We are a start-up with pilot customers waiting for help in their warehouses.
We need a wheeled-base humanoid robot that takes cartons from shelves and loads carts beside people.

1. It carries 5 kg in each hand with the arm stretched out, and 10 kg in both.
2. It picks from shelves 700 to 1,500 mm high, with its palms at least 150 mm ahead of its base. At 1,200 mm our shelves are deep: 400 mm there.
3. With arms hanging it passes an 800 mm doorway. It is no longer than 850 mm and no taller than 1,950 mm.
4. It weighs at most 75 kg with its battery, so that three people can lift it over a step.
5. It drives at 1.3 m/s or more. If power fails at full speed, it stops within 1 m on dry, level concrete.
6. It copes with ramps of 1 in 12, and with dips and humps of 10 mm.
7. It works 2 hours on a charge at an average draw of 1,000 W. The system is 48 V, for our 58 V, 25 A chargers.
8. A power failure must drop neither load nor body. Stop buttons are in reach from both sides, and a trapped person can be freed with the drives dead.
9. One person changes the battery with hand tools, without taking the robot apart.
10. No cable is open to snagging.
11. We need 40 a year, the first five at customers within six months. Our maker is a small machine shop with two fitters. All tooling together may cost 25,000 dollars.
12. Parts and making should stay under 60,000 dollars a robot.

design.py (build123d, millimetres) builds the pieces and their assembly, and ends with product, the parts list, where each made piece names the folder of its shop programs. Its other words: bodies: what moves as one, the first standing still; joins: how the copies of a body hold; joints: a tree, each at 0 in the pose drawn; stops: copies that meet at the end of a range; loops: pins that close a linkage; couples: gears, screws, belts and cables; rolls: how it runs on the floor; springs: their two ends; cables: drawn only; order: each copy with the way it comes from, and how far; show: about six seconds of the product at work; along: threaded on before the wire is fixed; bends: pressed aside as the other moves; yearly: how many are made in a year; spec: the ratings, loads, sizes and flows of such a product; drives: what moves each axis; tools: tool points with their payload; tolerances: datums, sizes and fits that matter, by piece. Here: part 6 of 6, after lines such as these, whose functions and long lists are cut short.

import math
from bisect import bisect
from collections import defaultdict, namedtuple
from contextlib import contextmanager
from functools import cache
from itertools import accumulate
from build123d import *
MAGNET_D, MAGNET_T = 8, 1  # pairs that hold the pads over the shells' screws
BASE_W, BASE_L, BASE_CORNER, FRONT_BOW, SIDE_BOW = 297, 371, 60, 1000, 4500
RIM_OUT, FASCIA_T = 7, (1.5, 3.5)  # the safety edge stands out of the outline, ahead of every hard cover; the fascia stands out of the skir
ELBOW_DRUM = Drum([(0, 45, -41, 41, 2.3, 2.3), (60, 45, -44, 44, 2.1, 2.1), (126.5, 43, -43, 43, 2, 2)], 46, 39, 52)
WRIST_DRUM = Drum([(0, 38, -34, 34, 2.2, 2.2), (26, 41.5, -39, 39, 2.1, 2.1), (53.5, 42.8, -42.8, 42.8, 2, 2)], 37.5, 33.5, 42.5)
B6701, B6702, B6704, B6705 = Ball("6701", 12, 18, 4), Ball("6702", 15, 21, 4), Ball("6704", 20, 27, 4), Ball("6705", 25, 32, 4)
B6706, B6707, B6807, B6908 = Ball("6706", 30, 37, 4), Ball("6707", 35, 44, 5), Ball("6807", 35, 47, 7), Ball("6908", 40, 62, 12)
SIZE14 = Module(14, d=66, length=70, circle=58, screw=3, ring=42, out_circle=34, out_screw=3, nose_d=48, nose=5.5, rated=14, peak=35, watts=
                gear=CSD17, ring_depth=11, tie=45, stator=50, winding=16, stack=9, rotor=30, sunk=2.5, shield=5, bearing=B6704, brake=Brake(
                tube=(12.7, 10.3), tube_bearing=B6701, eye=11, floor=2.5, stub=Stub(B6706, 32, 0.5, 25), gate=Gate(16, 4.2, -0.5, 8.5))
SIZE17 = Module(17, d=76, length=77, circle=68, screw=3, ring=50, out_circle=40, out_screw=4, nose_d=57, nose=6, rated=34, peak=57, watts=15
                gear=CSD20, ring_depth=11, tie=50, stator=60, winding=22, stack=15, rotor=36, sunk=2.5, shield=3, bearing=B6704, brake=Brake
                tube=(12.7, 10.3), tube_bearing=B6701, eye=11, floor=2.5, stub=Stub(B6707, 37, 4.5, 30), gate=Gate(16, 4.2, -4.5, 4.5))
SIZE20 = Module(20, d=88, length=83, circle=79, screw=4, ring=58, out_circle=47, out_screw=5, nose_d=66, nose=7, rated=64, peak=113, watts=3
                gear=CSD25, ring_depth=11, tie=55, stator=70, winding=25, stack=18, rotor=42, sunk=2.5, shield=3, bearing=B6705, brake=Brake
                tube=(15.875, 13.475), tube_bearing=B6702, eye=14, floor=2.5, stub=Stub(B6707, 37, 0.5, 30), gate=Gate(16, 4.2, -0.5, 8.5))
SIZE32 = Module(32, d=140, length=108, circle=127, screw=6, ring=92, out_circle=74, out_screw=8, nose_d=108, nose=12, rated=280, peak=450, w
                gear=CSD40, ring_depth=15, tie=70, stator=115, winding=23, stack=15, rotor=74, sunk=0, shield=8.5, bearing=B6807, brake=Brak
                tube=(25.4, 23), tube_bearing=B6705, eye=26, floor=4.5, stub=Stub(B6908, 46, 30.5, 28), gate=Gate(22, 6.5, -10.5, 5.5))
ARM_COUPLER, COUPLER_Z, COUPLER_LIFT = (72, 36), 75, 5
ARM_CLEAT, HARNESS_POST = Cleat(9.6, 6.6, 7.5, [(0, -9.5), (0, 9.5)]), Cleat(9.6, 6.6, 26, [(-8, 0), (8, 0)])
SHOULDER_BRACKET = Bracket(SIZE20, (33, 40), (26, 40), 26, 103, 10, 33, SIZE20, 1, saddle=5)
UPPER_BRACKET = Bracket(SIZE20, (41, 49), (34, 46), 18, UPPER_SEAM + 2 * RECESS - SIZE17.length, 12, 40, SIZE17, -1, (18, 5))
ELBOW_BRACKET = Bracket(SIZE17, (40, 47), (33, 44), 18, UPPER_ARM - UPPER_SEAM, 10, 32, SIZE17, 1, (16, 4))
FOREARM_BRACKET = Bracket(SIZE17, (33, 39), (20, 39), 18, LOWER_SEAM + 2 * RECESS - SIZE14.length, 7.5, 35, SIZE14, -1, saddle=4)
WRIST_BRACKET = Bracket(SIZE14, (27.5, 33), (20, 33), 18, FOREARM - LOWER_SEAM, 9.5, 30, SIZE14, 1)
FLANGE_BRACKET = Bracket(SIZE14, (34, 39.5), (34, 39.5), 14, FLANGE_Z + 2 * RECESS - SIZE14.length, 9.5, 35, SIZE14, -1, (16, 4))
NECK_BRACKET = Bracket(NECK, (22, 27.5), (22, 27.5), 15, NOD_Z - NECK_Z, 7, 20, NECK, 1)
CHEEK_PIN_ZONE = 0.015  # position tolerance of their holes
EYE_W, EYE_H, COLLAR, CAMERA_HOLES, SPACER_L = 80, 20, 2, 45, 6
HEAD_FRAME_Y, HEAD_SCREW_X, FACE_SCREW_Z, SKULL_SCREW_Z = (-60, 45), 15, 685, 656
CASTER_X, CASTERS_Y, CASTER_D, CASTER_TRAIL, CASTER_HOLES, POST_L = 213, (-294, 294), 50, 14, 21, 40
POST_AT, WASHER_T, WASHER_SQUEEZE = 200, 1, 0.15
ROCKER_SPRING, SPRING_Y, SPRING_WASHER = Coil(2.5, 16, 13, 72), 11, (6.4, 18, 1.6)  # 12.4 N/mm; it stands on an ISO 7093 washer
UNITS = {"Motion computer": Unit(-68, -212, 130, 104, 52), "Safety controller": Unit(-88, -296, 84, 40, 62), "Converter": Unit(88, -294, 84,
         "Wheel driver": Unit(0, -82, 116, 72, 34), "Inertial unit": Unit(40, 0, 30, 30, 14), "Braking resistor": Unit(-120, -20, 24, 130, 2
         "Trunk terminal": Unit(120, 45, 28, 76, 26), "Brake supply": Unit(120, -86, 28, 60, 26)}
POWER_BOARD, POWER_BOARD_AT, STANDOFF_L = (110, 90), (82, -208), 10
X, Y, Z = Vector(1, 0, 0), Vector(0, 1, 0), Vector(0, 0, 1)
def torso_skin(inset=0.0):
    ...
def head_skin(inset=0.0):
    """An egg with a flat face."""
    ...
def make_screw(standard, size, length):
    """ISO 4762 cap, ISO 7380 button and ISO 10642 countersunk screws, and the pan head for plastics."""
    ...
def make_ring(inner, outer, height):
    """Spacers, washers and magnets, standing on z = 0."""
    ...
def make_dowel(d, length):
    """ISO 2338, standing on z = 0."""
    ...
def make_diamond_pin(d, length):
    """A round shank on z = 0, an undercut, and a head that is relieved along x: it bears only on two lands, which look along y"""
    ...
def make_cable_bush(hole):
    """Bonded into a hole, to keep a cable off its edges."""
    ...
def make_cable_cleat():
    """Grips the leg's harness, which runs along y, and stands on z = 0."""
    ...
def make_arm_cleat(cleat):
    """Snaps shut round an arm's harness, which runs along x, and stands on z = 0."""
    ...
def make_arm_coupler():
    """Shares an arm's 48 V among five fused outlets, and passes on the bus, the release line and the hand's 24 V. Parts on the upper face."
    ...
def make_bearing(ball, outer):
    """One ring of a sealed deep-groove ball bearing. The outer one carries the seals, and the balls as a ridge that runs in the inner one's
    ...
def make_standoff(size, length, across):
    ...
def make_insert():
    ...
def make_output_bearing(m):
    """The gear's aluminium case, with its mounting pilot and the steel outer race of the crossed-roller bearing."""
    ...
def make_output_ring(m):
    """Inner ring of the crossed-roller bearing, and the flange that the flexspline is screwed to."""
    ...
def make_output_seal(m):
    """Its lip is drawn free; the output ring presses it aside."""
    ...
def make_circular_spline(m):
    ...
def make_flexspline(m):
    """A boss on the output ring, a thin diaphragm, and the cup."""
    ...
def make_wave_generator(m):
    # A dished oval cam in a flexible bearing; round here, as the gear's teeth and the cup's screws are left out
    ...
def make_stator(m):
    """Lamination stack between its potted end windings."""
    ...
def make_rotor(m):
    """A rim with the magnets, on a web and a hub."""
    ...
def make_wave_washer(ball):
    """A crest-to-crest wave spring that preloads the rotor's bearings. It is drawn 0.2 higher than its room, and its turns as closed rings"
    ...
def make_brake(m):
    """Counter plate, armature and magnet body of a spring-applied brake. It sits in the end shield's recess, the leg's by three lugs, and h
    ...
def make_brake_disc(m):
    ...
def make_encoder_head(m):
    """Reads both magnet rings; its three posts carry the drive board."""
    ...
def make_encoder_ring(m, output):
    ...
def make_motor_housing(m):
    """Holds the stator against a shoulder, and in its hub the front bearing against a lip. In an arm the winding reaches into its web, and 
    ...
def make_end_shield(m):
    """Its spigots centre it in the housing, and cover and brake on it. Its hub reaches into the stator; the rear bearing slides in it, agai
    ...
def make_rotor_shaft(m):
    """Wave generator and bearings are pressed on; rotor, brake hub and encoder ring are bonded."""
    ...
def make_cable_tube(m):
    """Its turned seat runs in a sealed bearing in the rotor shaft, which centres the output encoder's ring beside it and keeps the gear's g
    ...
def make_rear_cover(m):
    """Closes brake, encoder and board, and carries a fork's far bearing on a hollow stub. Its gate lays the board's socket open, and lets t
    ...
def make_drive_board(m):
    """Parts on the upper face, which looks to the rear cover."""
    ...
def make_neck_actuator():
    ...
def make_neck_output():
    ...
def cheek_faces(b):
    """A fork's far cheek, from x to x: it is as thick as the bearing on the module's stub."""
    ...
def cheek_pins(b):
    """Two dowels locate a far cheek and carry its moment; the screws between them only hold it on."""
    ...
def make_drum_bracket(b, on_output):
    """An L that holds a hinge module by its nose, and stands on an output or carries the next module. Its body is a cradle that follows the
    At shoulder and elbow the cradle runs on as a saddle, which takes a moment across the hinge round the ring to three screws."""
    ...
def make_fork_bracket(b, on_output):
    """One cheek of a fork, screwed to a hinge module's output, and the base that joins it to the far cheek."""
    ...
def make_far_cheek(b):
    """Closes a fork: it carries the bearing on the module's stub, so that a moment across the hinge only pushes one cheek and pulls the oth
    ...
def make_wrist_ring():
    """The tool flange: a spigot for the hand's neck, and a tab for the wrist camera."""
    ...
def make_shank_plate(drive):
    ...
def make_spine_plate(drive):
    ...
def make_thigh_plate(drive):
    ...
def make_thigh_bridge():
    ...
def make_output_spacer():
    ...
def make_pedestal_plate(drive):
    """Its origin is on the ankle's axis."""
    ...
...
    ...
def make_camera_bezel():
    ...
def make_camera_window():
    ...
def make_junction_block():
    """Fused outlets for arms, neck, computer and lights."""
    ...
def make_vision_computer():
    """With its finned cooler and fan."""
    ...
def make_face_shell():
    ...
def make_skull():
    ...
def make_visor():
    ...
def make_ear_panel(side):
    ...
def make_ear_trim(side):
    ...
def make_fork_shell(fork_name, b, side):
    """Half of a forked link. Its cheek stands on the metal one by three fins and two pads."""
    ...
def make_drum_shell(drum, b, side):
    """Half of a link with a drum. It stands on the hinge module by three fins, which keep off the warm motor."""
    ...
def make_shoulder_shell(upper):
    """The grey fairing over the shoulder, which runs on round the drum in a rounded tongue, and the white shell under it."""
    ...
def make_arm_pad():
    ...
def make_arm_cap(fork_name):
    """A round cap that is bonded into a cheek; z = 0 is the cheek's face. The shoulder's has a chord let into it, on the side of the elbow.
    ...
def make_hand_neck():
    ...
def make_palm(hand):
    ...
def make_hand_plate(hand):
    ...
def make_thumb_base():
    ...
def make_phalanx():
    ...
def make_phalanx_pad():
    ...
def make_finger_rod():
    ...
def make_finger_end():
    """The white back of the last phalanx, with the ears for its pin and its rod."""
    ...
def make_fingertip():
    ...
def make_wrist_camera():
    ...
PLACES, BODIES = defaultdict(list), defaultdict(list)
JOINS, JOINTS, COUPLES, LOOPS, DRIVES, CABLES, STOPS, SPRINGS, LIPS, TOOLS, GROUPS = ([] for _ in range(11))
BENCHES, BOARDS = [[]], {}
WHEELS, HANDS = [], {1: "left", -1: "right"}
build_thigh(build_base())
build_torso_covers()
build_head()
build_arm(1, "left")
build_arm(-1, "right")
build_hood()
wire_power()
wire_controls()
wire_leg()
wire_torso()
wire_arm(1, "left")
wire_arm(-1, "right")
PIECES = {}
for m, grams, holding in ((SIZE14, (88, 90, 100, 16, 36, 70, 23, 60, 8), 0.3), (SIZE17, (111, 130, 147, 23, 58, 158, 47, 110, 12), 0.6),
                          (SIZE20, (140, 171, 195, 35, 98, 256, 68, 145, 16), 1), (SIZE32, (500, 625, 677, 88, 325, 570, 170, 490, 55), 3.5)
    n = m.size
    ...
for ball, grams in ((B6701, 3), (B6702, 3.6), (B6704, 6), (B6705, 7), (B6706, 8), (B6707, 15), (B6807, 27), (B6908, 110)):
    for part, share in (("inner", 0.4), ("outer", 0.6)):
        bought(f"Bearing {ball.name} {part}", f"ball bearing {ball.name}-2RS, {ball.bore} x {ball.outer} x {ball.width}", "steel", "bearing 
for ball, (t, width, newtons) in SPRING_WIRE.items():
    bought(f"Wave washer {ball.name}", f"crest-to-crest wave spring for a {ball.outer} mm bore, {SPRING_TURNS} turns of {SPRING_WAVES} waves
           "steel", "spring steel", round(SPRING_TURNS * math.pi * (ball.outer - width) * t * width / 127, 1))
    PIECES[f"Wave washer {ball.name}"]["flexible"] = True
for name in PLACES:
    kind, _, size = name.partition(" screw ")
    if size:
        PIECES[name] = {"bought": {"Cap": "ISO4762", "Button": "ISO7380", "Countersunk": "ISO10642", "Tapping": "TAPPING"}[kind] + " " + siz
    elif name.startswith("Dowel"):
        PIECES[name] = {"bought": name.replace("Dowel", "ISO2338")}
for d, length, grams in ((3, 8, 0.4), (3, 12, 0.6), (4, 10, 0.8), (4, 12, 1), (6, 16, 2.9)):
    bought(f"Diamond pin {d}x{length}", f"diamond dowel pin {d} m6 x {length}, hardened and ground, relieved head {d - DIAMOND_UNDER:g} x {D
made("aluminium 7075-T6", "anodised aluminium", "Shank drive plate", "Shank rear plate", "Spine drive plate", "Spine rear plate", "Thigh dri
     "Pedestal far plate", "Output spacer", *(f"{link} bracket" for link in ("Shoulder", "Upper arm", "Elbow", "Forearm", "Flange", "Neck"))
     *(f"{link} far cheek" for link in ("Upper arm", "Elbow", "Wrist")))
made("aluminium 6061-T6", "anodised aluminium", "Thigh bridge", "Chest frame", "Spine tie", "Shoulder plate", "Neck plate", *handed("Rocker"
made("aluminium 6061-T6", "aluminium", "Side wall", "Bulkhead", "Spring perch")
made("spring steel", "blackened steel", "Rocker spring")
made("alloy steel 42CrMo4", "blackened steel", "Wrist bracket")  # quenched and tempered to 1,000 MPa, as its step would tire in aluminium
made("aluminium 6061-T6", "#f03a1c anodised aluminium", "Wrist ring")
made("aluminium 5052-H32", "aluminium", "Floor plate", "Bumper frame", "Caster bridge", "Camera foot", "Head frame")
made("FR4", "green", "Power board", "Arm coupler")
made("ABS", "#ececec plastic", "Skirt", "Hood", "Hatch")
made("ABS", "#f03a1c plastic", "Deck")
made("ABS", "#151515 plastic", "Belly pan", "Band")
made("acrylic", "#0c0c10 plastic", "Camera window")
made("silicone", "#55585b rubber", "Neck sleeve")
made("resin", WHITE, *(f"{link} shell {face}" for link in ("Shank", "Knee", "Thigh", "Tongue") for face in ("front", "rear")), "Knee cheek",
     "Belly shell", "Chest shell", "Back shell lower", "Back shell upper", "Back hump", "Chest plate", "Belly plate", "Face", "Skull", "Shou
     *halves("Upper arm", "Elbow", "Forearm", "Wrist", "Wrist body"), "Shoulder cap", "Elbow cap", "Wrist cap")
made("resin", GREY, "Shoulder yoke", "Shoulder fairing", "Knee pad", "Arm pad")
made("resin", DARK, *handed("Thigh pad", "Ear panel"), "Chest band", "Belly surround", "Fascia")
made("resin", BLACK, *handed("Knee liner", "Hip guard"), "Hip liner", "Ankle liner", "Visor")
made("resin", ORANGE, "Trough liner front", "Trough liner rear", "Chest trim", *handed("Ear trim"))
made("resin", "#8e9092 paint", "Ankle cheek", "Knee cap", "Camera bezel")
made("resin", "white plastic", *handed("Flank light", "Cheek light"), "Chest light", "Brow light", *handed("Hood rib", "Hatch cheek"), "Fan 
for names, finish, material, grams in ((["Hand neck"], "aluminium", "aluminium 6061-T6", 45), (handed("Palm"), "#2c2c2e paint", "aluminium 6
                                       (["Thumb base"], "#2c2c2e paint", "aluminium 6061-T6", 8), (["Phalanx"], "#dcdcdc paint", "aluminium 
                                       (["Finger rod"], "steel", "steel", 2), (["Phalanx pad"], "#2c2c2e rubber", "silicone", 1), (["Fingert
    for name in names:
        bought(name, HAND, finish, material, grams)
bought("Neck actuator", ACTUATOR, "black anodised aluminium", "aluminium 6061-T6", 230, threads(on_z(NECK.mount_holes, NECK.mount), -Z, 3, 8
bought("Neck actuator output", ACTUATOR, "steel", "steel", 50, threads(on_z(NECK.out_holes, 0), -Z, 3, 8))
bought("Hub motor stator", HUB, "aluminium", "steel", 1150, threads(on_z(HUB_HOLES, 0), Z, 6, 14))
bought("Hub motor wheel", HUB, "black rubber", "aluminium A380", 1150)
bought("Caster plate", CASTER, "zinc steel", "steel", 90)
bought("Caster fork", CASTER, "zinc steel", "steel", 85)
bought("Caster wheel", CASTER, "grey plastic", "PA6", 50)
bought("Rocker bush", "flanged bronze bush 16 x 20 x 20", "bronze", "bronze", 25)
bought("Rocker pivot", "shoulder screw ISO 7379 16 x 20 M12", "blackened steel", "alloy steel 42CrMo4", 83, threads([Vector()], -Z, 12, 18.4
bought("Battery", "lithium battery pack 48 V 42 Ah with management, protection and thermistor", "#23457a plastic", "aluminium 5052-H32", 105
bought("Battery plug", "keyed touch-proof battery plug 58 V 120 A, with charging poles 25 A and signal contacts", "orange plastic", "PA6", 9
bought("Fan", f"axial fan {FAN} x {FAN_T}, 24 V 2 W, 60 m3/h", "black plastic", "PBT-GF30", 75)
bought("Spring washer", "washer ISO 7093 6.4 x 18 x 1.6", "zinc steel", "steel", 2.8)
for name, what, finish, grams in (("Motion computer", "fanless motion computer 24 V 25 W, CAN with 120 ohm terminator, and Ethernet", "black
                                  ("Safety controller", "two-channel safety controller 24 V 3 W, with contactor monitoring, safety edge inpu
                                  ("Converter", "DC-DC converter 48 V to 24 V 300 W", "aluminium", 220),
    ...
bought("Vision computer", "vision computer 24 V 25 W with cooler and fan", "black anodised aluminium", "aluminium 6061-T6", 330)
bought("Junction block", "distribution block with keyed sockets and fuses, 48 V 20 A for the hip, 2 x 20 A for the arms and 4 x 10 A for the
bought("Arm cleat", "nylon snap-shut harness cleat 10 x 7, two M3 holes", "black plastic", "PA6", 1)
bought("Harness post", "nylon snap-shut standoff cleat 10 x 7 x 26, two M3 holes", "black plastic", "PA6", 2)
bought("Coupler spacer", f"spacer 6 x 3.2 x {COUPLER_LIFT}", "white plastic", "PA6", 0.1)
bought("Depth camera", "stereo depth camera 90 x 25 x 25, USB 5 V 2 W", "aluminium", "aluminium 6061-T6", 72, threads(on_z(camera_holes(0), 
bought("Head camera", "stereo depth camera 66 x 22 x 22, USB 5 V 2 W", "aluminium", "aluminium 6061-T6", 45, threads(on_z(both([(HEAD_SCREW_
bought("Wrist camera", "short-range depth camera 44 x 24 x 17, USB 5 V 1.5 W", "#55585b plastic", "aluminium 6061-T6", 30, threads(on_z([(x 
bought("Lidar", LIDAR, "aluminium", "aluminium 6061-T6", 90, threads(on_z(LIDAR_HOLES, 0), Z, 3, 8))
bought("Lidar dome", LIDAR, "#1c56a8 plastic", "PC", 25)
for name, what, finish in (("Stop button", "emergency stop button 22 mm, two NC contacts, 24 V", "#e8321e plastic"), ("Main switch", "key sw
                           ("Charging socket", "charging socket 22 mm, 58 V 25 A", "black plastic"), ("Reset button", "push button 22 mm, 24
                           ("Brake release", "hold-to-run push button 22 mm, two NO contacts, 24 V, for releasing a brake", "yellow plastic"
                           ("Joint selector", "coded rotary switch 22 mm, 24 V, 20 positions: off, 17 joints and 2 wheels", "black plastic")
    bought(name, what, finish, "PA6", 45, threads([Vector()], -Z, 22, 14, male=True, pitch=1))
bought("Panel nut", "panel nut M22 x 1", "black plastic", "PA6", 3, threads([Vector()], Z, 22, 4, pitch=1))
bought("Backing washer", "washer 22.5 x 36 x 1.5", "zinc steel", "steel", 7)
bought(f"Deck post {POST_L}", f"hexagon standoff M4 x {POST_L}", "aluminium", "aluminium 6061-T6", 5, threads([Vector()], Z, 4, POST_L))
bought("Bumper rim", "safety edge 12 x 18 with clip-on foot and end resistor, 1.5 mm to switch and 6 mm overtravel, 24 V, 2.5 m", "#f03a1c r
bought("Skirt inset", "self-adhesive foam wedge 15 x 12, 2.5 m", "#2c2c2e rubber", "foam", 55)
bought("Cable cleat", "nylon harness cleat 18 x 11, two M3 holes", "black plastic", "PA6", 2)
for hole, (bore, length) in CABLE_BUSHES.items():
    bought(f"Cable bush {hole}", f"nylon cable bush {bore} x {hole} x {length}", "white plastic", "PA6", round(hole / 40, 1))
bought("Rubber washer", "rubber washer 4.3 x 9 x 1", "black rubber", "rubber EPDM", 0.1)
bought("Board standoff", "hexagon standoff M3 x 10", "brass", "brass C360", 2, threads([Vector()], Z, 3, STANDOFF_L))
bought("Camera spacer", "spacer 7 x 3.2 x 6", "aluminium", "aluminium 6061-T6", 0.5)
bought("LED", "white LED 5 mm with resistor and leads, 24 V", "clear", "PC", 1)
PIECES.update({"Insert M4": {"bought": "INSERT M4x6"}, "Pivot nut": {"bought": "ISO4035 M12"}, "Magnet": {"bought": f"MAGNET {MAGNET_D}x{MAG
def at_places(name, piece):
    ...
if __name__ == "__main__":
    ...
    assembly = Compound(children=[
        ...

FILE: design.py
        *at_places("Wave generator 32", make_wave_generator(SIZE32)),  # Wave generator 32
        *at_places("Output seal 32", make_output_seal(SIZE32)),  # Output seal 32
        *at_places("Cable tube 32", make_cable_tube(SIZE32)),  # Cable tube 32
        *at_places("Brake 32", make_brake(SIZE32)),  # Brake 32
        *at_places("Brake disc 32", make_brake_disc(SIZE32)),  # Brake disc 32
        *at_places("Encoder head 32", make_encoder_head(SIZE32)),  # Encoder head 32
        *at_places("Motor encoder ring 32", make_encoder_ring(SIZE32, output=False)),  # Motor encoder ring 32
        *at_places("Output encoder ring 32", make_encoder_ring(SIZE32, output=True)),  # Output encoder ring 32
        *at_places("Drive board 32", make_drive_board(SIZE32)),  # Drive board 32
        *at_places("Rear cover 32", make_rear_cover(SIZE32)),  # Rear cover 32
        *at_places("Cable bush 10", make_cable_bush(10)),  # Cable bush 10
        *at_places("Shank rear plate", make_shank_plate(drive=False)),  # Shank rear plate
        *at_places("Shank shell front", make_shank_shell(-1, upper=False)),  # Shank shell front
        *at_places("Knee shell front", make_shank_shell(-1, upper=True)),  # Knee shell front
        *at_places("Shank shell rear", make_shank_shell(1, upper=False)),  # Shank shell rear
        *at_places("Knee shell rear", make_shank_shell(1, upper=True)),  # Knee shell rear
        *at_places("Knee pad", make_knee_pad()),  # Knee pad
        *at_places("Output spacer", make_output_spacer()),  # Output spacer
        *at_places("Bearing 6908 inner", make_bearing(B6908, outer=False)),  # Bearing 6908 inner
        *at_places("Bearing 6908 outer", make_bearing(B6908, outer=True)),  # Bearing 6908 outer
        *at_places("Pedestal drive plate", make_pedestal_plate(drive=True)),  # Pedestal drive plate
        *at_places("Ankle liner", make_ankle_liner()),  # Ankle liner
        *at_places("Ankle cheek", make_ankle_cheek()),  # Ankle cheek
        *at_places("Pedestal far plate", make_pedestal_plate(drive=False)),  # Pedestal far plate
        *at_places("Cable cleat", make_cable_cleat()),  # Cable cleat
        *at_places("Motion computer", make_unit(UNITS["Motion computer"], fins=7)),  # Motion computer
        *at_places("Safety controller", make_unit(UNITS["Safety controller"])),  # Safety controller
        *at_places("Converter", make_unit(UNITS["Converter"], fins=4)),  # Converter
        *at_places("Board standoff", make_standoff(3, STANDOFF_L, 5.5)),  # Board standoff
        *at_places("Power board", make_power_board()),  # Power board
        *at_places("Camera foot", make_camera_foot()),  # Camera foot
        *at_places("Depth camera", make_camera(90, 25, CAMERA_HOLES)),  # Depth camera
        *at_places("Side wall", make_side_wall()),  # Side wall
        *at_places("Dowel 3x12", make_dowel(3, 12)),  # Dowel 3x12
        *at_places("Dowel 4x12", make_dowel(4, 12)),  # Dowel 4x12
        *at_places("Dowel 5x12", make_dowel(5, 12)),  # Dowel 5x12
        *at_places("Dowel 6x16", make_dowel(6, 16)),  # Dowel 6x16
        *at_places("Dowel 6x28", make_dowel(6, 28)),  # Dowel 6x28
        *at_places("Dowel 8x20", make_dowel(8, 20)),  # Dowel 8x20
        *at_places("Diamond pin 3x8", make_diamond_pin(3, 8)),  # Diamond pin 3x8
        *at_places("Diamond pin 3x12", make_diamond_pin(3, 12)),  # Diamond pin 3x12
        *at_places("Diamond pin 4x10", make_diamond_pin(4, 10)),  # Diamond pin 4x10
        *at_places("Diamond pin 4x12", make_diamond_pin(4, 12)),  # Diamond pin 4x12
        *at_places("Diamond pin 6x16", make_diamond_pin(6, 16)),  # Diamond pin 6x16
        *at_places("Rocker left", make_rocker(1)),  # Rocker left
        *at_places("Rocker bush", make_rocker_bush()),  # Rocker bush
        *at_places("Hub motor stator", make_hub_stator()),  # Hub motor stator
        *at_places("Hub motor wheel", make_hub_wheel()),  # Hub motor wheel
        *at_places("Rocker pivot", make_shoulder_screw()),  # Rocker pivot
        *at_places("Pivot nut", make_standoff(12, 6, 18)),  # Pivot nut
        *at_places("Rocker spring", make_rocker_spring()),  # Rocker spring
        *at_places("Spring washer", make_ring(*SPRING_WASHER)),  # Spring washer
        *at_places("Spring perch", make_spring_perch()),  # Spring perch
        *at_places("Bumper frame", make_bumper_frame()),  # Bumper frame
        *at_places("Caster bridge", make_caster_bridge()),  # Caster bridge
        *at_places("Deck post 40", make_standoff(4, POST_L, 8)),  # Deck post 40
        *at_places("Lidar", make_lidar()),  # Lidar
        *at_places("Lidar dome", make_lidar_dome()),  # Lidar dome
        *at_places("Caster plate", make_caster_plate()),  # Caster plate
        *at_places("Caster fork", make_caster_fork()),  # Caster fork
        *at_places("Caster wheel", make_caster_wheel()),  # Caster wheel
        *at_places("Rocker right", make_rocker(-1)),  # Rocker right
        *at_places("Bumper rim", make_bumper_rim()),  # Bumper rim
        *at_places("Skirt inset", make_skirt_inset()),  # Skirt inset
        *at_places("Skirt", make_skirt()),  # Skirt
        *at_places("Deck", make_deck()),  # Deck
        *at_places("Fascia", make_fascia()),  # Fascia
        *at_places("Camera bezel", make_camera_bezel()),  # Camera bezel
        *at_places("Camera window", make_camera_window()),  # Camera window
        *at_places("Rubber washer", make_ring(4.3, 9, WASHER_T)),  # Rubber washer
        *at_places("Band", make_band()),  # Band
        *at_places("Battery", make_battery()),  # Battery
        *at_places("Battery plug", make_battery_plug()),  # Battery plug
        *at_places("Trough liner front", make_trough_liner(front=True)),  # Trough liner front
        *at_places("Trough liner rear", make_trough_liner(front=False)),  # Trough liner rear
        *at_places("Hood", make_hood()),  # Hood
        *at_places("Hood rib left", make_hood_rib(1)),  # Hood rib left
        *at_places("Hood rib right", make_hood_rib(-1)),  # Hood rib right
        *at_places("Hatch cheek left", make_hatch_cheek(1)),  # Hatch cheek left
        *at_places("Hatch cheek right", make_hatch_cheek(-1)),  # Hatch cheek right
        *at_places("Insert M4", make_insert()),  # Insert M4
        *at_places("Hatch", make_hatch()),  # Hatch
        *at_places("Fan cowl", make_fan_cowl()),  # Fan cowl
        *at_places("Fan", make_fan()),  # Fan
        *at_places("Stop button", make_panel_part(38, 30)),  # Stop button
        *at_places("Backing washer", make_ring(22.5, 36, 1.5)),  # Backing washer
        *at_places("Panel nut", make_standoff(22, 4, 26)),  # Panel nut
        *at_places("Main switch", make_panel_part(20, 12)),  # Main switch
        *at_places("Charging socket", make_panel_part(24, 7)),  # Charging socket
        *at_places("Reset button", make_panel_part(24, 9)),  # Reset button
        *at_places("Brake release", make_panel_part(24, 9)),  # Brake release
        *at_places("Joint selector", make_panel_part(22, 14)),  # Joint selector
        *at_places("Belly pan", make_belly_pan()),  # Belly pan
        *at_places("Thigh drive plate", make_thigh_plate(drive=True)),  # Thigh drive plate
        *at_places("Knee liner left", make_fork_liner(False, 1)),  # Knee liner left
        *at_places("Hip liner", make_fork_liner(True, 1)),  # Hip liner
        *at_places("Thigh bridge", make_thigh_bridge()),  # Thigh bridge
        *at_places("Spine drive plate", make_spine_plate(drive=True)),  # Spine drive plate
        *at_places("Spine rear plate", make_spine_plate(drive=False)),  # Spine rear plate
        *at_places("Tongue shell front", make_tongue_shell(-1)),  # Tongue shell front
        *at_places("Tongue shell rear", make_tongue_shell(1)),  # Tongue shell rear
        *at_places("Hip guard left", make_hip_guard(1)),  # Hip guard left
        *at_places("Hip guard right", make_hip_guard(-1)),  # Hip guard right
        *at_places("Spine tie", make_spine_tie()),  # Spine tie
        *at_places("Junction block", make_junction_block()),  # Junction block
        *at_places("Chest frame", make_chest_frame()),  # Chest frame
        *at_places("Shoulder plate", make_shoulder_plate()),  # Shoulder plate

        *at_places("Motor housing 20", make_motor_housing(SIZE20)),  # Motor housing 20
        *at_places("Stator 20", make_stator(SIZE20)),  # Stator 20
        *at_places("Rotor shaft 20", make_rotor_shaft(SIZE20)),  # Rotor shaft 20
        *at_places("Rotor 20", make_rotor(SIZE20)),  # Rotor 20
        *at_places("Bearing 6702 inner", make_bearing(B6702, outer=False)),  # Bearing 6702 inner
        *at_places("Bearing 6702 outer", make_bearing(B6702, outer=True)),  # Bearing 6702 outer
        *at_places("Wave washer 6705", make_wave_washer(B6705)),  # Wave washer 6705
        *at_places("Bearing 6704 inner", make_bearing(B6704, outer=False)),  # Bearing 6704 inner
        *at_places("Bearing 6704 outer", make_bearing(B6704, outer=True)),  # Bearing 6704 outer
        *at_places("End shield 20", make_end_shield(SIZE20)),  # End shield 20
        *at_places("Cable bush 5", make_cable_bush(5)),  # Cable bush 5
        *at_places("Output bearing 20", make_output_bearing(SIZE20)),  # Output bearing 20
        *at_places("Circular spline 20", make_circular_spline(SIZE20)),  # Circular spline 20
        *at_places("Output ring 20", make_output_ring(SIZE20)),  # Output ring 20
        *at_places("Flexspline 20", make_flexspline(SIZE20)),  # Flexspline 20
        *at_places("Wave generator 20", make_wave_generator(SIZE20)),  # Wave generator 20
        *at_places("Output seal 20", make_output_seal(SIZE20)),  # Output seal 20
        *at_places("Cable tube 20", make_cable_tube(SIZE20)),  # Cable tube 20
        *at_places("Brake 20", make_brake(SIZE20)),  # Brake 20
        *at_places("Brake disc 20", make_brake_disc(SIZE20)),  # Brake disc 20
        *at_places("Encoder head 20", make_encoder_head(SIZE20)),  # Encoder head 20
        *at_places("Motor encoder ring 20", make_encoder_ring(SIZE20, output=False)),  # Motor encoder ring 20
        *at_places("Output encoder ring 20", make_encoder_ring(SIZE20, output=True)),  # Output encoder ring 20
        *at_places("Drive board 20", make_drive_board(SIZE20)),  # Drive board 20
        *at_places("Rear cover 20", make_rear_cover(SIZE20)),  # Rear cover 20
        *at_places("Cable bush 16", make_cable_bush(16)),  # Cable bush 16
        *at_places("Camera spacer", make_ring(3.2, 7, SPACER_L)),  # Camera spacer
        *at_places("Vision computer", make_vision_computer()),  # Vision computer
        *at_places("Neck plate", make_neck_plate()),  # Neck plate
        *at_places("Neck actuator", make_neck_actuator()),  # Neck actuator
        *at_places("Neck actuator output", make_neck_output()),  # Neck actuator output
        *at_places("Neck bracket", make_drum_bracket(NECK_BRACKET, on_output=True)),  # Neck bracket
        *at_places("Thigh far plate", make_thigh_plate(drive=False)),  # Thigh far plate
        *at_places("Knee liner right", make_fork_liner(False, -1)),  # Knee liner right
        *at_places("Thigh shell front", make_thigh_shell(-1)),  # Thigh shell front
        *at_places("Thigh shell rear", make_thigh_shell(1)),  # Thigh shell rear
        *at_places("Knee cheek", make_knee_cheek()),  # Knee cheek
        *at_places("Magnet", make_ring(0, MAGNET_D, MAGNET_T)),  # Magnet
        *at_places("Thigh pad left", make_thigh_pad(1)),  # Thigh pad left
        *at_places("Knee cap", make_knee_cap()),  # Knee cap
        *at_places("Thigh pad right", make_thigh_pad(-1)),  # Thigh pad right
        *at_places("Neck sleeve", make_neck_sleeve()),  # Neck sleeve
        *at_places("Shoulder yoke", make_shoulder_yoke()),  # Shoulder yoke
        *at_places("Belly shell", make_belly_shell()),  # Belly shell
        *at_places("LED", make_led()),  # LED
        *at_places("Flank light left", make_light_guide(torso_skin, FLANK_LIGHT, 7, X)),  # Flank light left
        *at_places("Flank light right", make_light_guide(torso_skin, FLANK_LIGHT, 7, -X)),  # Flank light right
        *at_places("Chest shell", make_chest_shell()),  # Chest shell
        *at_places("Belly surround", make_belly_surround()),  # Belly surround
        *at_places("Chest band", make_chest_band()),  # Chest band
        *at_places("Chest light", make_light_guide(torso_skin, CHEST_LIGHT, 12.8, -Y, 2.8)),  # Chest light
        *at_places("Chest trim", make_chest_trim()),  # Chest trim
        *at_places("Belly plate", make_belly_plate()),  # Belly plate
        *at_places("Chest plate", make_chest_plate()),  # Chest plate
        *at_places("Back shell lower", make_back_shell(upper=False)),  # Back shell lower
        *at_places("Back shell upper", make_back_shell(upper=True)),  # Back shell upper
        *at_places("Back hump", make_back_hump()),  # Back hump
        *at_places("Head frame", make_head_frame()),  # Head frame
        *at_places("Head camera", make_camera(66, 22, 2 * HEAD_SCREW_X)),  # Head camera
        *at_places("Face", make_face_shell()),  # Face
        *at_places("Visor", make_visor()),  # Visor
        *at_places("Brow light", make_light_guide(head_skin, BROW_LIGHT, 6.5, -Y, 1.2)),  # Brow light
        *at_places("Cheek light left", make_light_guide(head_skin, CHEEK_LIGHT, 6.5, X, 1.2)),  # Cheek light left
        *at_places("Cheek light right", make_light_guide(head_skin, CHEEK_LIGHT, 6.5, -X, 1.2)),  # Cheek light right
        *at_places("Skull", make_skull()),  # Skull
        *at_places("Ear panel left", make_ear_panel(1)),  # Ear panel left
        *at_places("Ear trim left", make_ear_trim(1)),  # Ear trim left
        *at_places("Ear panel right", make_ear_panel(-1)),  # Ear panel right
        *at_places("Ear trim right", make_ear_trim(-1)),  # Ear trim right
        *at_places("Shoulder bracket", make_drum_bracket(SHOULDER_BRACKET, on_output=True)),  # Shoulder bracket
        *at_places("Cable bush 22", make_cable_bush(22)),  # Cable bush 22
        *at_places("Arm coupler", make_arm_coupler()),  # Arm coupler
        *at_places("Coupler spacer", make_ring(3.2, 6, COUPLER_LIFT)),  # Coupler spacer
        *at_places("Harness post", make_arm_cleat(HARNESS_POST)),  # Harness post
        *at_places("Arm cleat", make_arm_cleat(ARM_CLEAT)),  # Arm cleat
        *at_places("Shoulder shell", make_shoulder_shell(upper=False)),  # Shoulder shell
        *at_places("Shoulder fairing", make_shoulder_shell(upper=True)),  # Shoulder fairing
        *at_places("Upper arm bracket", make_fork_bracket(UPPER_BRACKET, on_output=False)),  # Upper arm bracket
        *at_places("Upper arm far cheek", make_far_cheek(UPPER_BRACKET)),  # Upper arm far cheek
        *at_places("Bearing 6707 inner", make_bearing(B6707, outer=False)),  # Bearing 6707 inner
        *at_places("Bearing 6707 outer", make_bearing(B6707, outer=True)),  # Bearing 6707 outer
        *at_places("Motor housing 17", make_motor_housing(SIZE17)),  # Motor housing 17
        *at_places("Stator 17", make_stator(SIZE17)),  # Stator 17
        *at_places("Rotor shaft 17", make_rotor_shaft(SIZE17)),  # Rotor shaft 17
        *at_places("Rotor 17", make_rotor(SIZE17)),  # Rotor 17
        *at_places("Bearing 6701 inner", make_bearing(B6701, outer=False)),  # Bearing 6701 inner
        *at_places("Bearing 6701 outer", make_bearing(B6701, outer=True)),  # Bearing 6701 outer
        *at_places("Wave washer 6704", make_wave_washer(B6704)),  # Wave washer 6704
        *at_places("End shield 17", make_end_shield(SIZE17)),  # End shield 17
        *at_places("Output bearing 17", make_output_bearing(SIZE17)),  # Output bearing 17
        *at_places("Circular spline 17", make_circular_spline(SIZE17)),  # Circular spline 17
        *at_places("Output ring 17", make_output_ring(SIZE17)),  # Output ring 17
        *at_places("Flexspline 17", make_flexspline(SIZE17)),  # Flexspline 17
        *at_places("Wave generator 17", make_wave_generator(SIZE17)),  # Wave generator 17
        *at_places("Output seal 17", make_output_seal(SIZE17)),  # Output seal 17
        *at_places("Cable tube 17", make_cable_tube(SIZE17)),  # Cable tube 17
        *at_places("Brake 17", make_brake(SIZE17)),  # Brake 17
        *at_places("Brake disc 17", make_brake_disc(SIZE17)),  # Brake disc 17
        *at_places("Encoder head 17", make_encoder_head(SIZE17)),  # Encoder head 17
        *at_places("Motor encoder ring 17", make_encoder_ring(SIZE17, output=False)),  # Motor encoder ring 17
        *at_places("Output encoder ring 17", make_encoder_ring(SIZE17, output=True)),  # Output encoder ring 17
        *at_places("Drive board 17", make_drive_board(SIZE17)),  # Drive board 17
        *at_places("Rear cover 17", make_rear_cover(SIZE17)),  # Rear cover 17
        *at_places("Elbow bracket", make_fork_bracket(ELBOW_BRACKET, on_output=True)),  # Elbow bracket
        *at_places("Elbow far cheek", make_far_cheek(ELBOW_BRACKET)),  # Elbow far cheek
        *at_places("Forearm bracket", make_drum_bracket(FOREARM_BRACKET, on_output=False)),  # Forearm bracket
        *at_places("Motor housing 14", make_motor_housing(SIZE14)),  # Motor housing 14
        *at_places("Stator 14", make_stator(SIZE14)),  # Stator 14
        *at_places("Rotor shaft 14", make_rotor_shaft(SIZE14)),  # Rotor shaft 14
        *at_places("Rotor 14", make_rotor(SIZE14)),  # Rotor 14
        *at_places("End shield 14", make_end_shield(SIZE14)),  # End shield 14
        *at_places("Output bearing 14", make_output_bearing(SIZE14)),  # Output bearing 14
        *at_places("Circular spline 14", make_circular_spline(SIZE14)),  # Circular spline 14
        *at_places("Output ring 14", make_output_ring(SIZE14)),  # Output ring 14
        *at_places("Flexspline 14", make_flexspline(SIZE14)),  # Flexspline 14
        *at_places("Wave generator 14", make_wave_generator(SIZE14)),  # Wave generator 14
        *at_places("Output seal 14", make_output_seal(SIZE14)),  # Output seal 14
        *at_places("Cable tube 14", make_cable_tube(SIZE14)),  # Cable tube 14
        *at_places("Brake 14", make_brake(SIZE14)),  # Brake 14
        *at_places("Brake disc 14", make_brake_disc(SIZE14)),  # Brake disc 14
        *at_places("Encoder head 14", make_encoder_head(SIZE14)),  # Encoder head 14
        *at_places("Motor encoder ring 14", make_encoder_ring(SIZE14, output=False)),  # Motor encoder ring 14
        *at_places("Output encoder ring 14", make_encoder_ring(SIZE14, output=True)),  # Output encoder ring 14
        *at_places("Drive board 14", make_drive_board(SIZE14)),  # Drive board 14
        *at_places("Rear cover 14", make_rear_cover(SIZE14)),  # Rear cover 14
        *at_places("Forearm shell drive side", make_drum_shell(ELBOW_DRUM, FOREARM_BRACKET, 1)),  # Forearm shell drive side
        *at_places("Forearm shell far side", make_drum_shell(ELBOW_DRUM, FOREARM_BRACKET, -1)),  # Forearm shell far side
        *at_places("Elbow shell drive side", make_fork_shell("elbow", ELBOW_BRACKET, 1)),  # Elbow shell drive side
        *at_places("Elbow cap", make_arm_cap("elbow")),  # Elbow cap
        *at_places("Elbow shell far side", make_fork_shell("elbow", ELBOW_BRACKET, -1)),  # Elbow shell far side
        *at_places("Wrist bracket", make_drum_bracket(WRIST_BRACKET, on_output=True)),  # Wrist bracket
        *at_places("Wrist shell drive side", make_drum_shell(WRIST_DRUM, WRIST_BRACKET, 1)),  # Wrist shell drive side
        *at_places("Wrist shell far side", make_drum_shell(WRIST_DRUM, WRIST_BRACKET, -1)),  # Wrist shell far side
        *at_places("Flange bracket", make_fork_bracket(FLANGE_BRACKET, on_output=False)),  # Flange bracket
        *at_places("Wrist far cheek", make_far_cheek(FLANGE_BRACKET)),  # Wrist far cheek
        *at_places("Bearing 6706 inner", make_bearing(B6706, outer=False)),  # Bearing 6706 inner
        *at_places("Bearing 6706 outer", make_bearing(B6706, outer=True)),  # Bearing 6706 outer
        *at_places("Wrist body shell drive side", make_fork_shell("wrist", FLANGE_BRACKET, 1)),  # Wrist body shell drive side
        *at_places("Wrist cap", make_arm_cap("wrist")),  # Wrist cap
        *at_places("Wrist body shell far side", make_fork_shell("wrist", FLANGE_BRACKET, -1)),  # Wrist body shell far side
        *at_places("Wrist ring", make_wrist_ring()),  # Wrist ring
        *at_places("Wrist camera", make_wrist_camera()),  # Wrist camera
        *at_places("Hand neck", make_hand_neck()),  # Hand neck
        *at_places("Palm left", make_palm(1)),  # Palm left
        *at_places("Hand plate left", make_hand_plate(1)),  # Hand plate left
        *at_places("Phalanx", make_phalanx()),  # Phalanx
        *at_places("Phalanx pad", make_phalanx_pad()),  # Phalanx pad
        *at_places("Finger rod", make_finger_rod()),  # Finger rod
        *at_places("Finger end", make_finger_end()),  # Finger end
        *at_places("Fingertip", make_fingertip()),  # Fingertip
        *at_places("Thumb base", make_thumb_base()),  # Thumb base
        *at_places("Upper arm shell drive side", make_fork_shell("upper", UPPER_BRACKET, 1)),  # Upper arm shell drive side
        *at_places("Shoulder cap", make_arm_cap("upper")),  # Shoulder cap
        *at_places("Upper arm shell far side", make_fork_shell("upper", UPPER_BRACKET, -1)),  # Upper arm shell far side
        *at_places("Arm pad", make_arm_pad()),  # Arm pad
        *at_places("Palm right", make_palm(-1)),  # Palm right
        *at_places("Hand plate right", make_hand_plate(-1)),  # Hand plate right
        *at_places("Button screw M3x6", make_screw("ISO7380", 3, 6)),  # Button screw M3x6
        *at_places("Button screw M3x8", make_screw("ISO7380", 3, 8)),  # Button screw M3x8
        *at_places("Button screw M4x6", make_screw("ISO7380", 4, 6)),  # Button screw M4x6
        *at_places("Button screw M4x8", make_screw("ISO7380", 4, 8)),  # Button screw M4x8
        *at_places("Button screw M4x10", make_screw("ISO7380", 4, 10)),  # Button screw M4x10
        *at_places("Button screw M4x12", make_screw("ISO7380", 4, 12)),  # Button screw M4x12
        *at_places("Button screw M5x10", make_screw("ISO7380", 5, 10)),  # Button screw M5x10
        *at_places("Button screw M5x16", make_screw("ISO7380", 5, 16)),  # Button screw M5x16
        *at_places("Button screw M5x20", make_screw("ISO7380", 5, 20)),  # Button screw M5x20
        *at_places("Cap screw M2x18", make_screw("ISO4762", 2, 18)),  # Cap screw M2x18
        *at_places("Cap screw M3x6", make_screw("ISO4762", 3, 6)),  # Cap screw M3x6
        *at_places("Cap screw M3x8", make_screw("ISO4762", 3, 8)),  # Cap screw M3x8
        *at_places("Cap screw M3x10", make_screw("ISO4762", 3, 10)),  # Cap screw M3x10
        *at_places("Cap screw M3x12", make_screw("ISO4762", 3, 12)),  # Cap screw M3x12
        *at_places("Cap screw M3x14", make_screw("ISO4762", 3, 14)),  # Cap screw M3x14
        *at_places("Cap screw M3x16", make_screw("ISO4762", 3, 16)),  # Cap screw M3x16
        *at_places("Cap screw M3x18", make_screw("ISO4762", 3, 18)),  # Cap screw M3x18
        *at_places("Cap screw M3x25", make_screw("ISO4762", 3, 25)),  # Cap screw M3x25
        *at_places("Cap screw M3x45", make_screw("ISO4762", 3, 45)),  # Cap screw M3x45
        *at_places("Cap screw M3x50", make_screw("ISO4762", 3, 50)),  # Cap screw M3x50
        *at_places("Cap screw M4x8", make_screw("ISO4762", 4, 8)),  # Cap screw M4x8
        *at_places("Cap screw M4x10", make_screw("ISO4762", 4, 10)),  # Cap screw M4x10
        *at_places("Cap screw M4x12", make_screw("ISO4762", 4, 12)),  # Cap screw M4x12
        *at_places("Cap screw M4x16", make_screw("ISO4762", 4, 16)),  # Cap screw M4x16
        *at_places("Cap screw M4x55", make_screw("ISO4762", 4, 55)),  # Cap screw M4x55
        *at_places("Cap screw M5x16", make_screw("ISO4762", 5, 16)),  # Cap screw M5x16
        *at_places("Cap screw M6x8", make_screw("ISO4762", 6, 8)),  # Cap screw M6x8
        *at_places("Cap screw M6x12", make_screw("ISO4762", 6, 12)),  # Cap screw M6x12
        *at_places("Cap screw M6x16", make_screw("ISO4762", 6, 16)),  # Cap screw M6x16
        *at_places("Cap screw M6x25", make_screw("ISO4762", 6, 25)),  # Cap screw M6x25
        *at_places("Cap screw M6x70", make_screw("ISO4762", 6, 70)),  # Cap screw M6x70
        *at_places("Cap screw M8x40", make_screw("ISO4762", 8, 40)),  # Cap screw M8x40
        *at_places("Countersunk screw M3x10", make_screw("ISO10642", 3, 10)),  # Countersunk screw M3x10
        *at_places("Countersunk screw M3x12", make_screw("ISO10642", 3, 12)),  # Countersunk screw M3x12
        *at_places("Countersunk screw M5x16", make_screw("ISO10642", 5, 16)),  # Countersunk screw M5x16
        *at_places("Countersunk screw M5x20", make_screw("ISO10642", 5, 20)),  # Countersunk screw M5x20
        *at_places("Tapping screw 2.9x9.5", make_screw("TAPPING", 2.9, 9.5)),  # Tapping screw 2.9x9.5
        *at_places("Tapping screw 2.9x13", make_screw("TAPPING", 2.9, 13)),  # Tapping screw 2.9x13
    ])


def both_arms(**angles):
    return {f"{hand} {joint.replace('_', ' ')}": angle for hand in ("left", "right") for joint, angle in angles.items()}


def show(*moves):
    pose = {drive["joint"]: 0 for drive in DRIVES if "wheel" not in drive["joint"]}
    return [{"move": dict(pose := {**pose, **move}), "seconds": seconds} for seconds, move in moves]


def fork_tolerances(b, way):
    """A far cheek's dowels are tight in both pieces, so each has its two holes reamed in one set-up and gauged. way leads from the joint face into the piece."""
    face = cheek_faces(b)[0]
    holes = [[face + way, y, z] for y, z in cheek_pins(b)]
    return {"datums": [[face, 0, holes[0][2]], *holes], "features": [{"at": at, "size": "H7", "position": CHEEK_PIN_ZONE} for at in holes]}


product = {
    "name": "Wheeled humanoid",
    "yearly": 40,

    "pieces": {name: PIECES[name] for name in PLACES},
    "bodies": BODIES,
    "joins": JOINS,
    "joints": JOINTS,
    "stops": STOPS,
    "springs": SPRINGS,
    "loops": LOOPS,
    "couples": COUPLES,
    # The seals' lips run on the output rings, and the head presses the soft sleeve aside as it nods.
    "bends": LIPS + [["Neck sleeve-1", other] for other in ("Face-1", "Skull-1", "Head frame-1")],
    "rolls": {"along": [0, -1, 0], "wheels": WHEELS},
    "drives": DRIVES,
    "tools": TOOLS,
    "tolerances": {piece: fork_tolerances(b, way) for b, bracket, cheek in ((UPPER_BRACKET, "Upper arm", "Upper arm"), (ELBOW_BRACKET, "Elbow", "Elbow"), (FLANGE_BRACKET, "Flange", "Wrist"))
                   for piece, way in ((f"{bracket} bracket", 1), (f"{cheek} far cheek", -1))},
    # 48 V for the drives: battery (switched on by the key, charged by the socket, all through its one plug), main fuse (100 A), two contactors in series and trunk terminal, in 16 mm2.
    #   From there: 10 mm2 (63 A) up the leg to the junction block, for the hip (15 A), the four shoulder drives (6.3 A each) and both arm couplers (11.3 A each, in 2.5 mm2);
    #   and the power board, which fuses the wheel driver (2 x 15 A, with the braking resistor) and a 4 mm2 pair (30 A) to the leg coupler, for ankle and knee (15 A each).
    # Each drive has its own fuse in the leg coupler, the junction block or its arm's coupler, and a wire of 0.5 mm2 for every 6.5 A, a CAN pair and the release line.
    #   Its board runs the motor, releases the brake (then holds it at half the voltage) and reads both encoders, which it feeds with 5 V, through the four leads that pass its rim.
    #   The CAN bus ends in 120 ohm at the motion computer's port and in 240 ohm on each arm coupler.
    # 24 V: converter (12.5 A; 10.3 A are drawn at most), fed over the power board from ahead of the contactors. It supplies motion computer and safety controller, through them lidars,
    #   radio and inertial unit, and two rails that are fused apart in the trunk terminal. Permanent, 5 A, in the green bus cable: vision computer, five cameras, lights and the base's fan (1.6 A).
    #   Switched by the safety controller's relays, 10 A, in a pair of 1.5 mm2: hands (2 x 2 A, each fused at 3 A) and neck actuators (2.5 A, fused at 4 A).
    # 5 V and data: the skirt's camera is on a USB port of the motion computer; those of belly, chest, head and wrists are on the vision computer's, in the blue cables.
    #   Ethernet joins both computers through the leg, and brings the lidars' point clouds and the radio to the motion computer.
    # Stop: both buttons, the safety edge and the lidars' field outputs go to the safety controller. It has the drives slow down, then drops both contactors, its relays and the
    #   wheel driver's safe torque off; the spring brakes close. It reads the contactors' mirror contacts, and starts again only by the reset button.
    #   The lidars' fields grow with the speed and stop it before contact; the safety edge guards docking at 0.1 m/s, from which it stops in 4.5 mm.
    # Rescue: joint selector and hold-to-run button go to the safety controller. Only while the button is held and both mirror contacts show the contactors open does it enable the brake
    #   supply (48 V, 1 A, from ahead of the contactors). That feeds the yellow release line, which is nowhere joined to the motor bus: on each drive board a diode lets it reach
    #   only logic and brake coil, and a second one keeps it from the bridges. The controller names the chosen joint on CAN; that board shorts its motor, so that the link sinks
    #   slowly, and opens its brake. Letting go, or a stop button, cuts the line, and the brake shuts. The wheel driver opens a wheel's brake from its 24 V logic supply in the same way.
    "cables": CABLES,
    "order": GROUPS + BENCHES[0],
    "show": show((1.3, {"roll": 300, "neck yaw": 35, **both_arms(shoulder_roll=20, elbow=45)}),
                 (1.6, {"ankle": 30, "knee": 70, "hip": 58, "neck yaw": 0, "neck pitch": 18, **both_arms(shoulder_pitch=50, shoulder_roll=14, arm_twist=-8, elbow=50, wrist_bend=-20)}),
                 (0.7, both_arms(shoulder_roll=5, index_finger=42, middle_finger=42, ring_finger=42, little_finger=42, thumb=6, thumb_swing=35)),
                 (1.6, {"ankle": 0, "knee": 0, "hip": 0, "neck pitch": 0, **both_arms(shoulder_pitch=35, elbow=80, wrist_bend=20)}),
                 (1.3, {"roll": 0, "neck yaw": -35, **both_arms(shoulder_pitch=70, shoulder_roll=12, arm_twist=-20, elbow=40, forearm_twist=-60, flange_twist=-25)})),
    "spec": {"size": [2 * (BASE_L + RIM_OUT), 2 * (BASE_W + RIM_OUT), 1750], "grams": 75000, "volts": 48, "watts": 1000, "run_hours": 2},
}
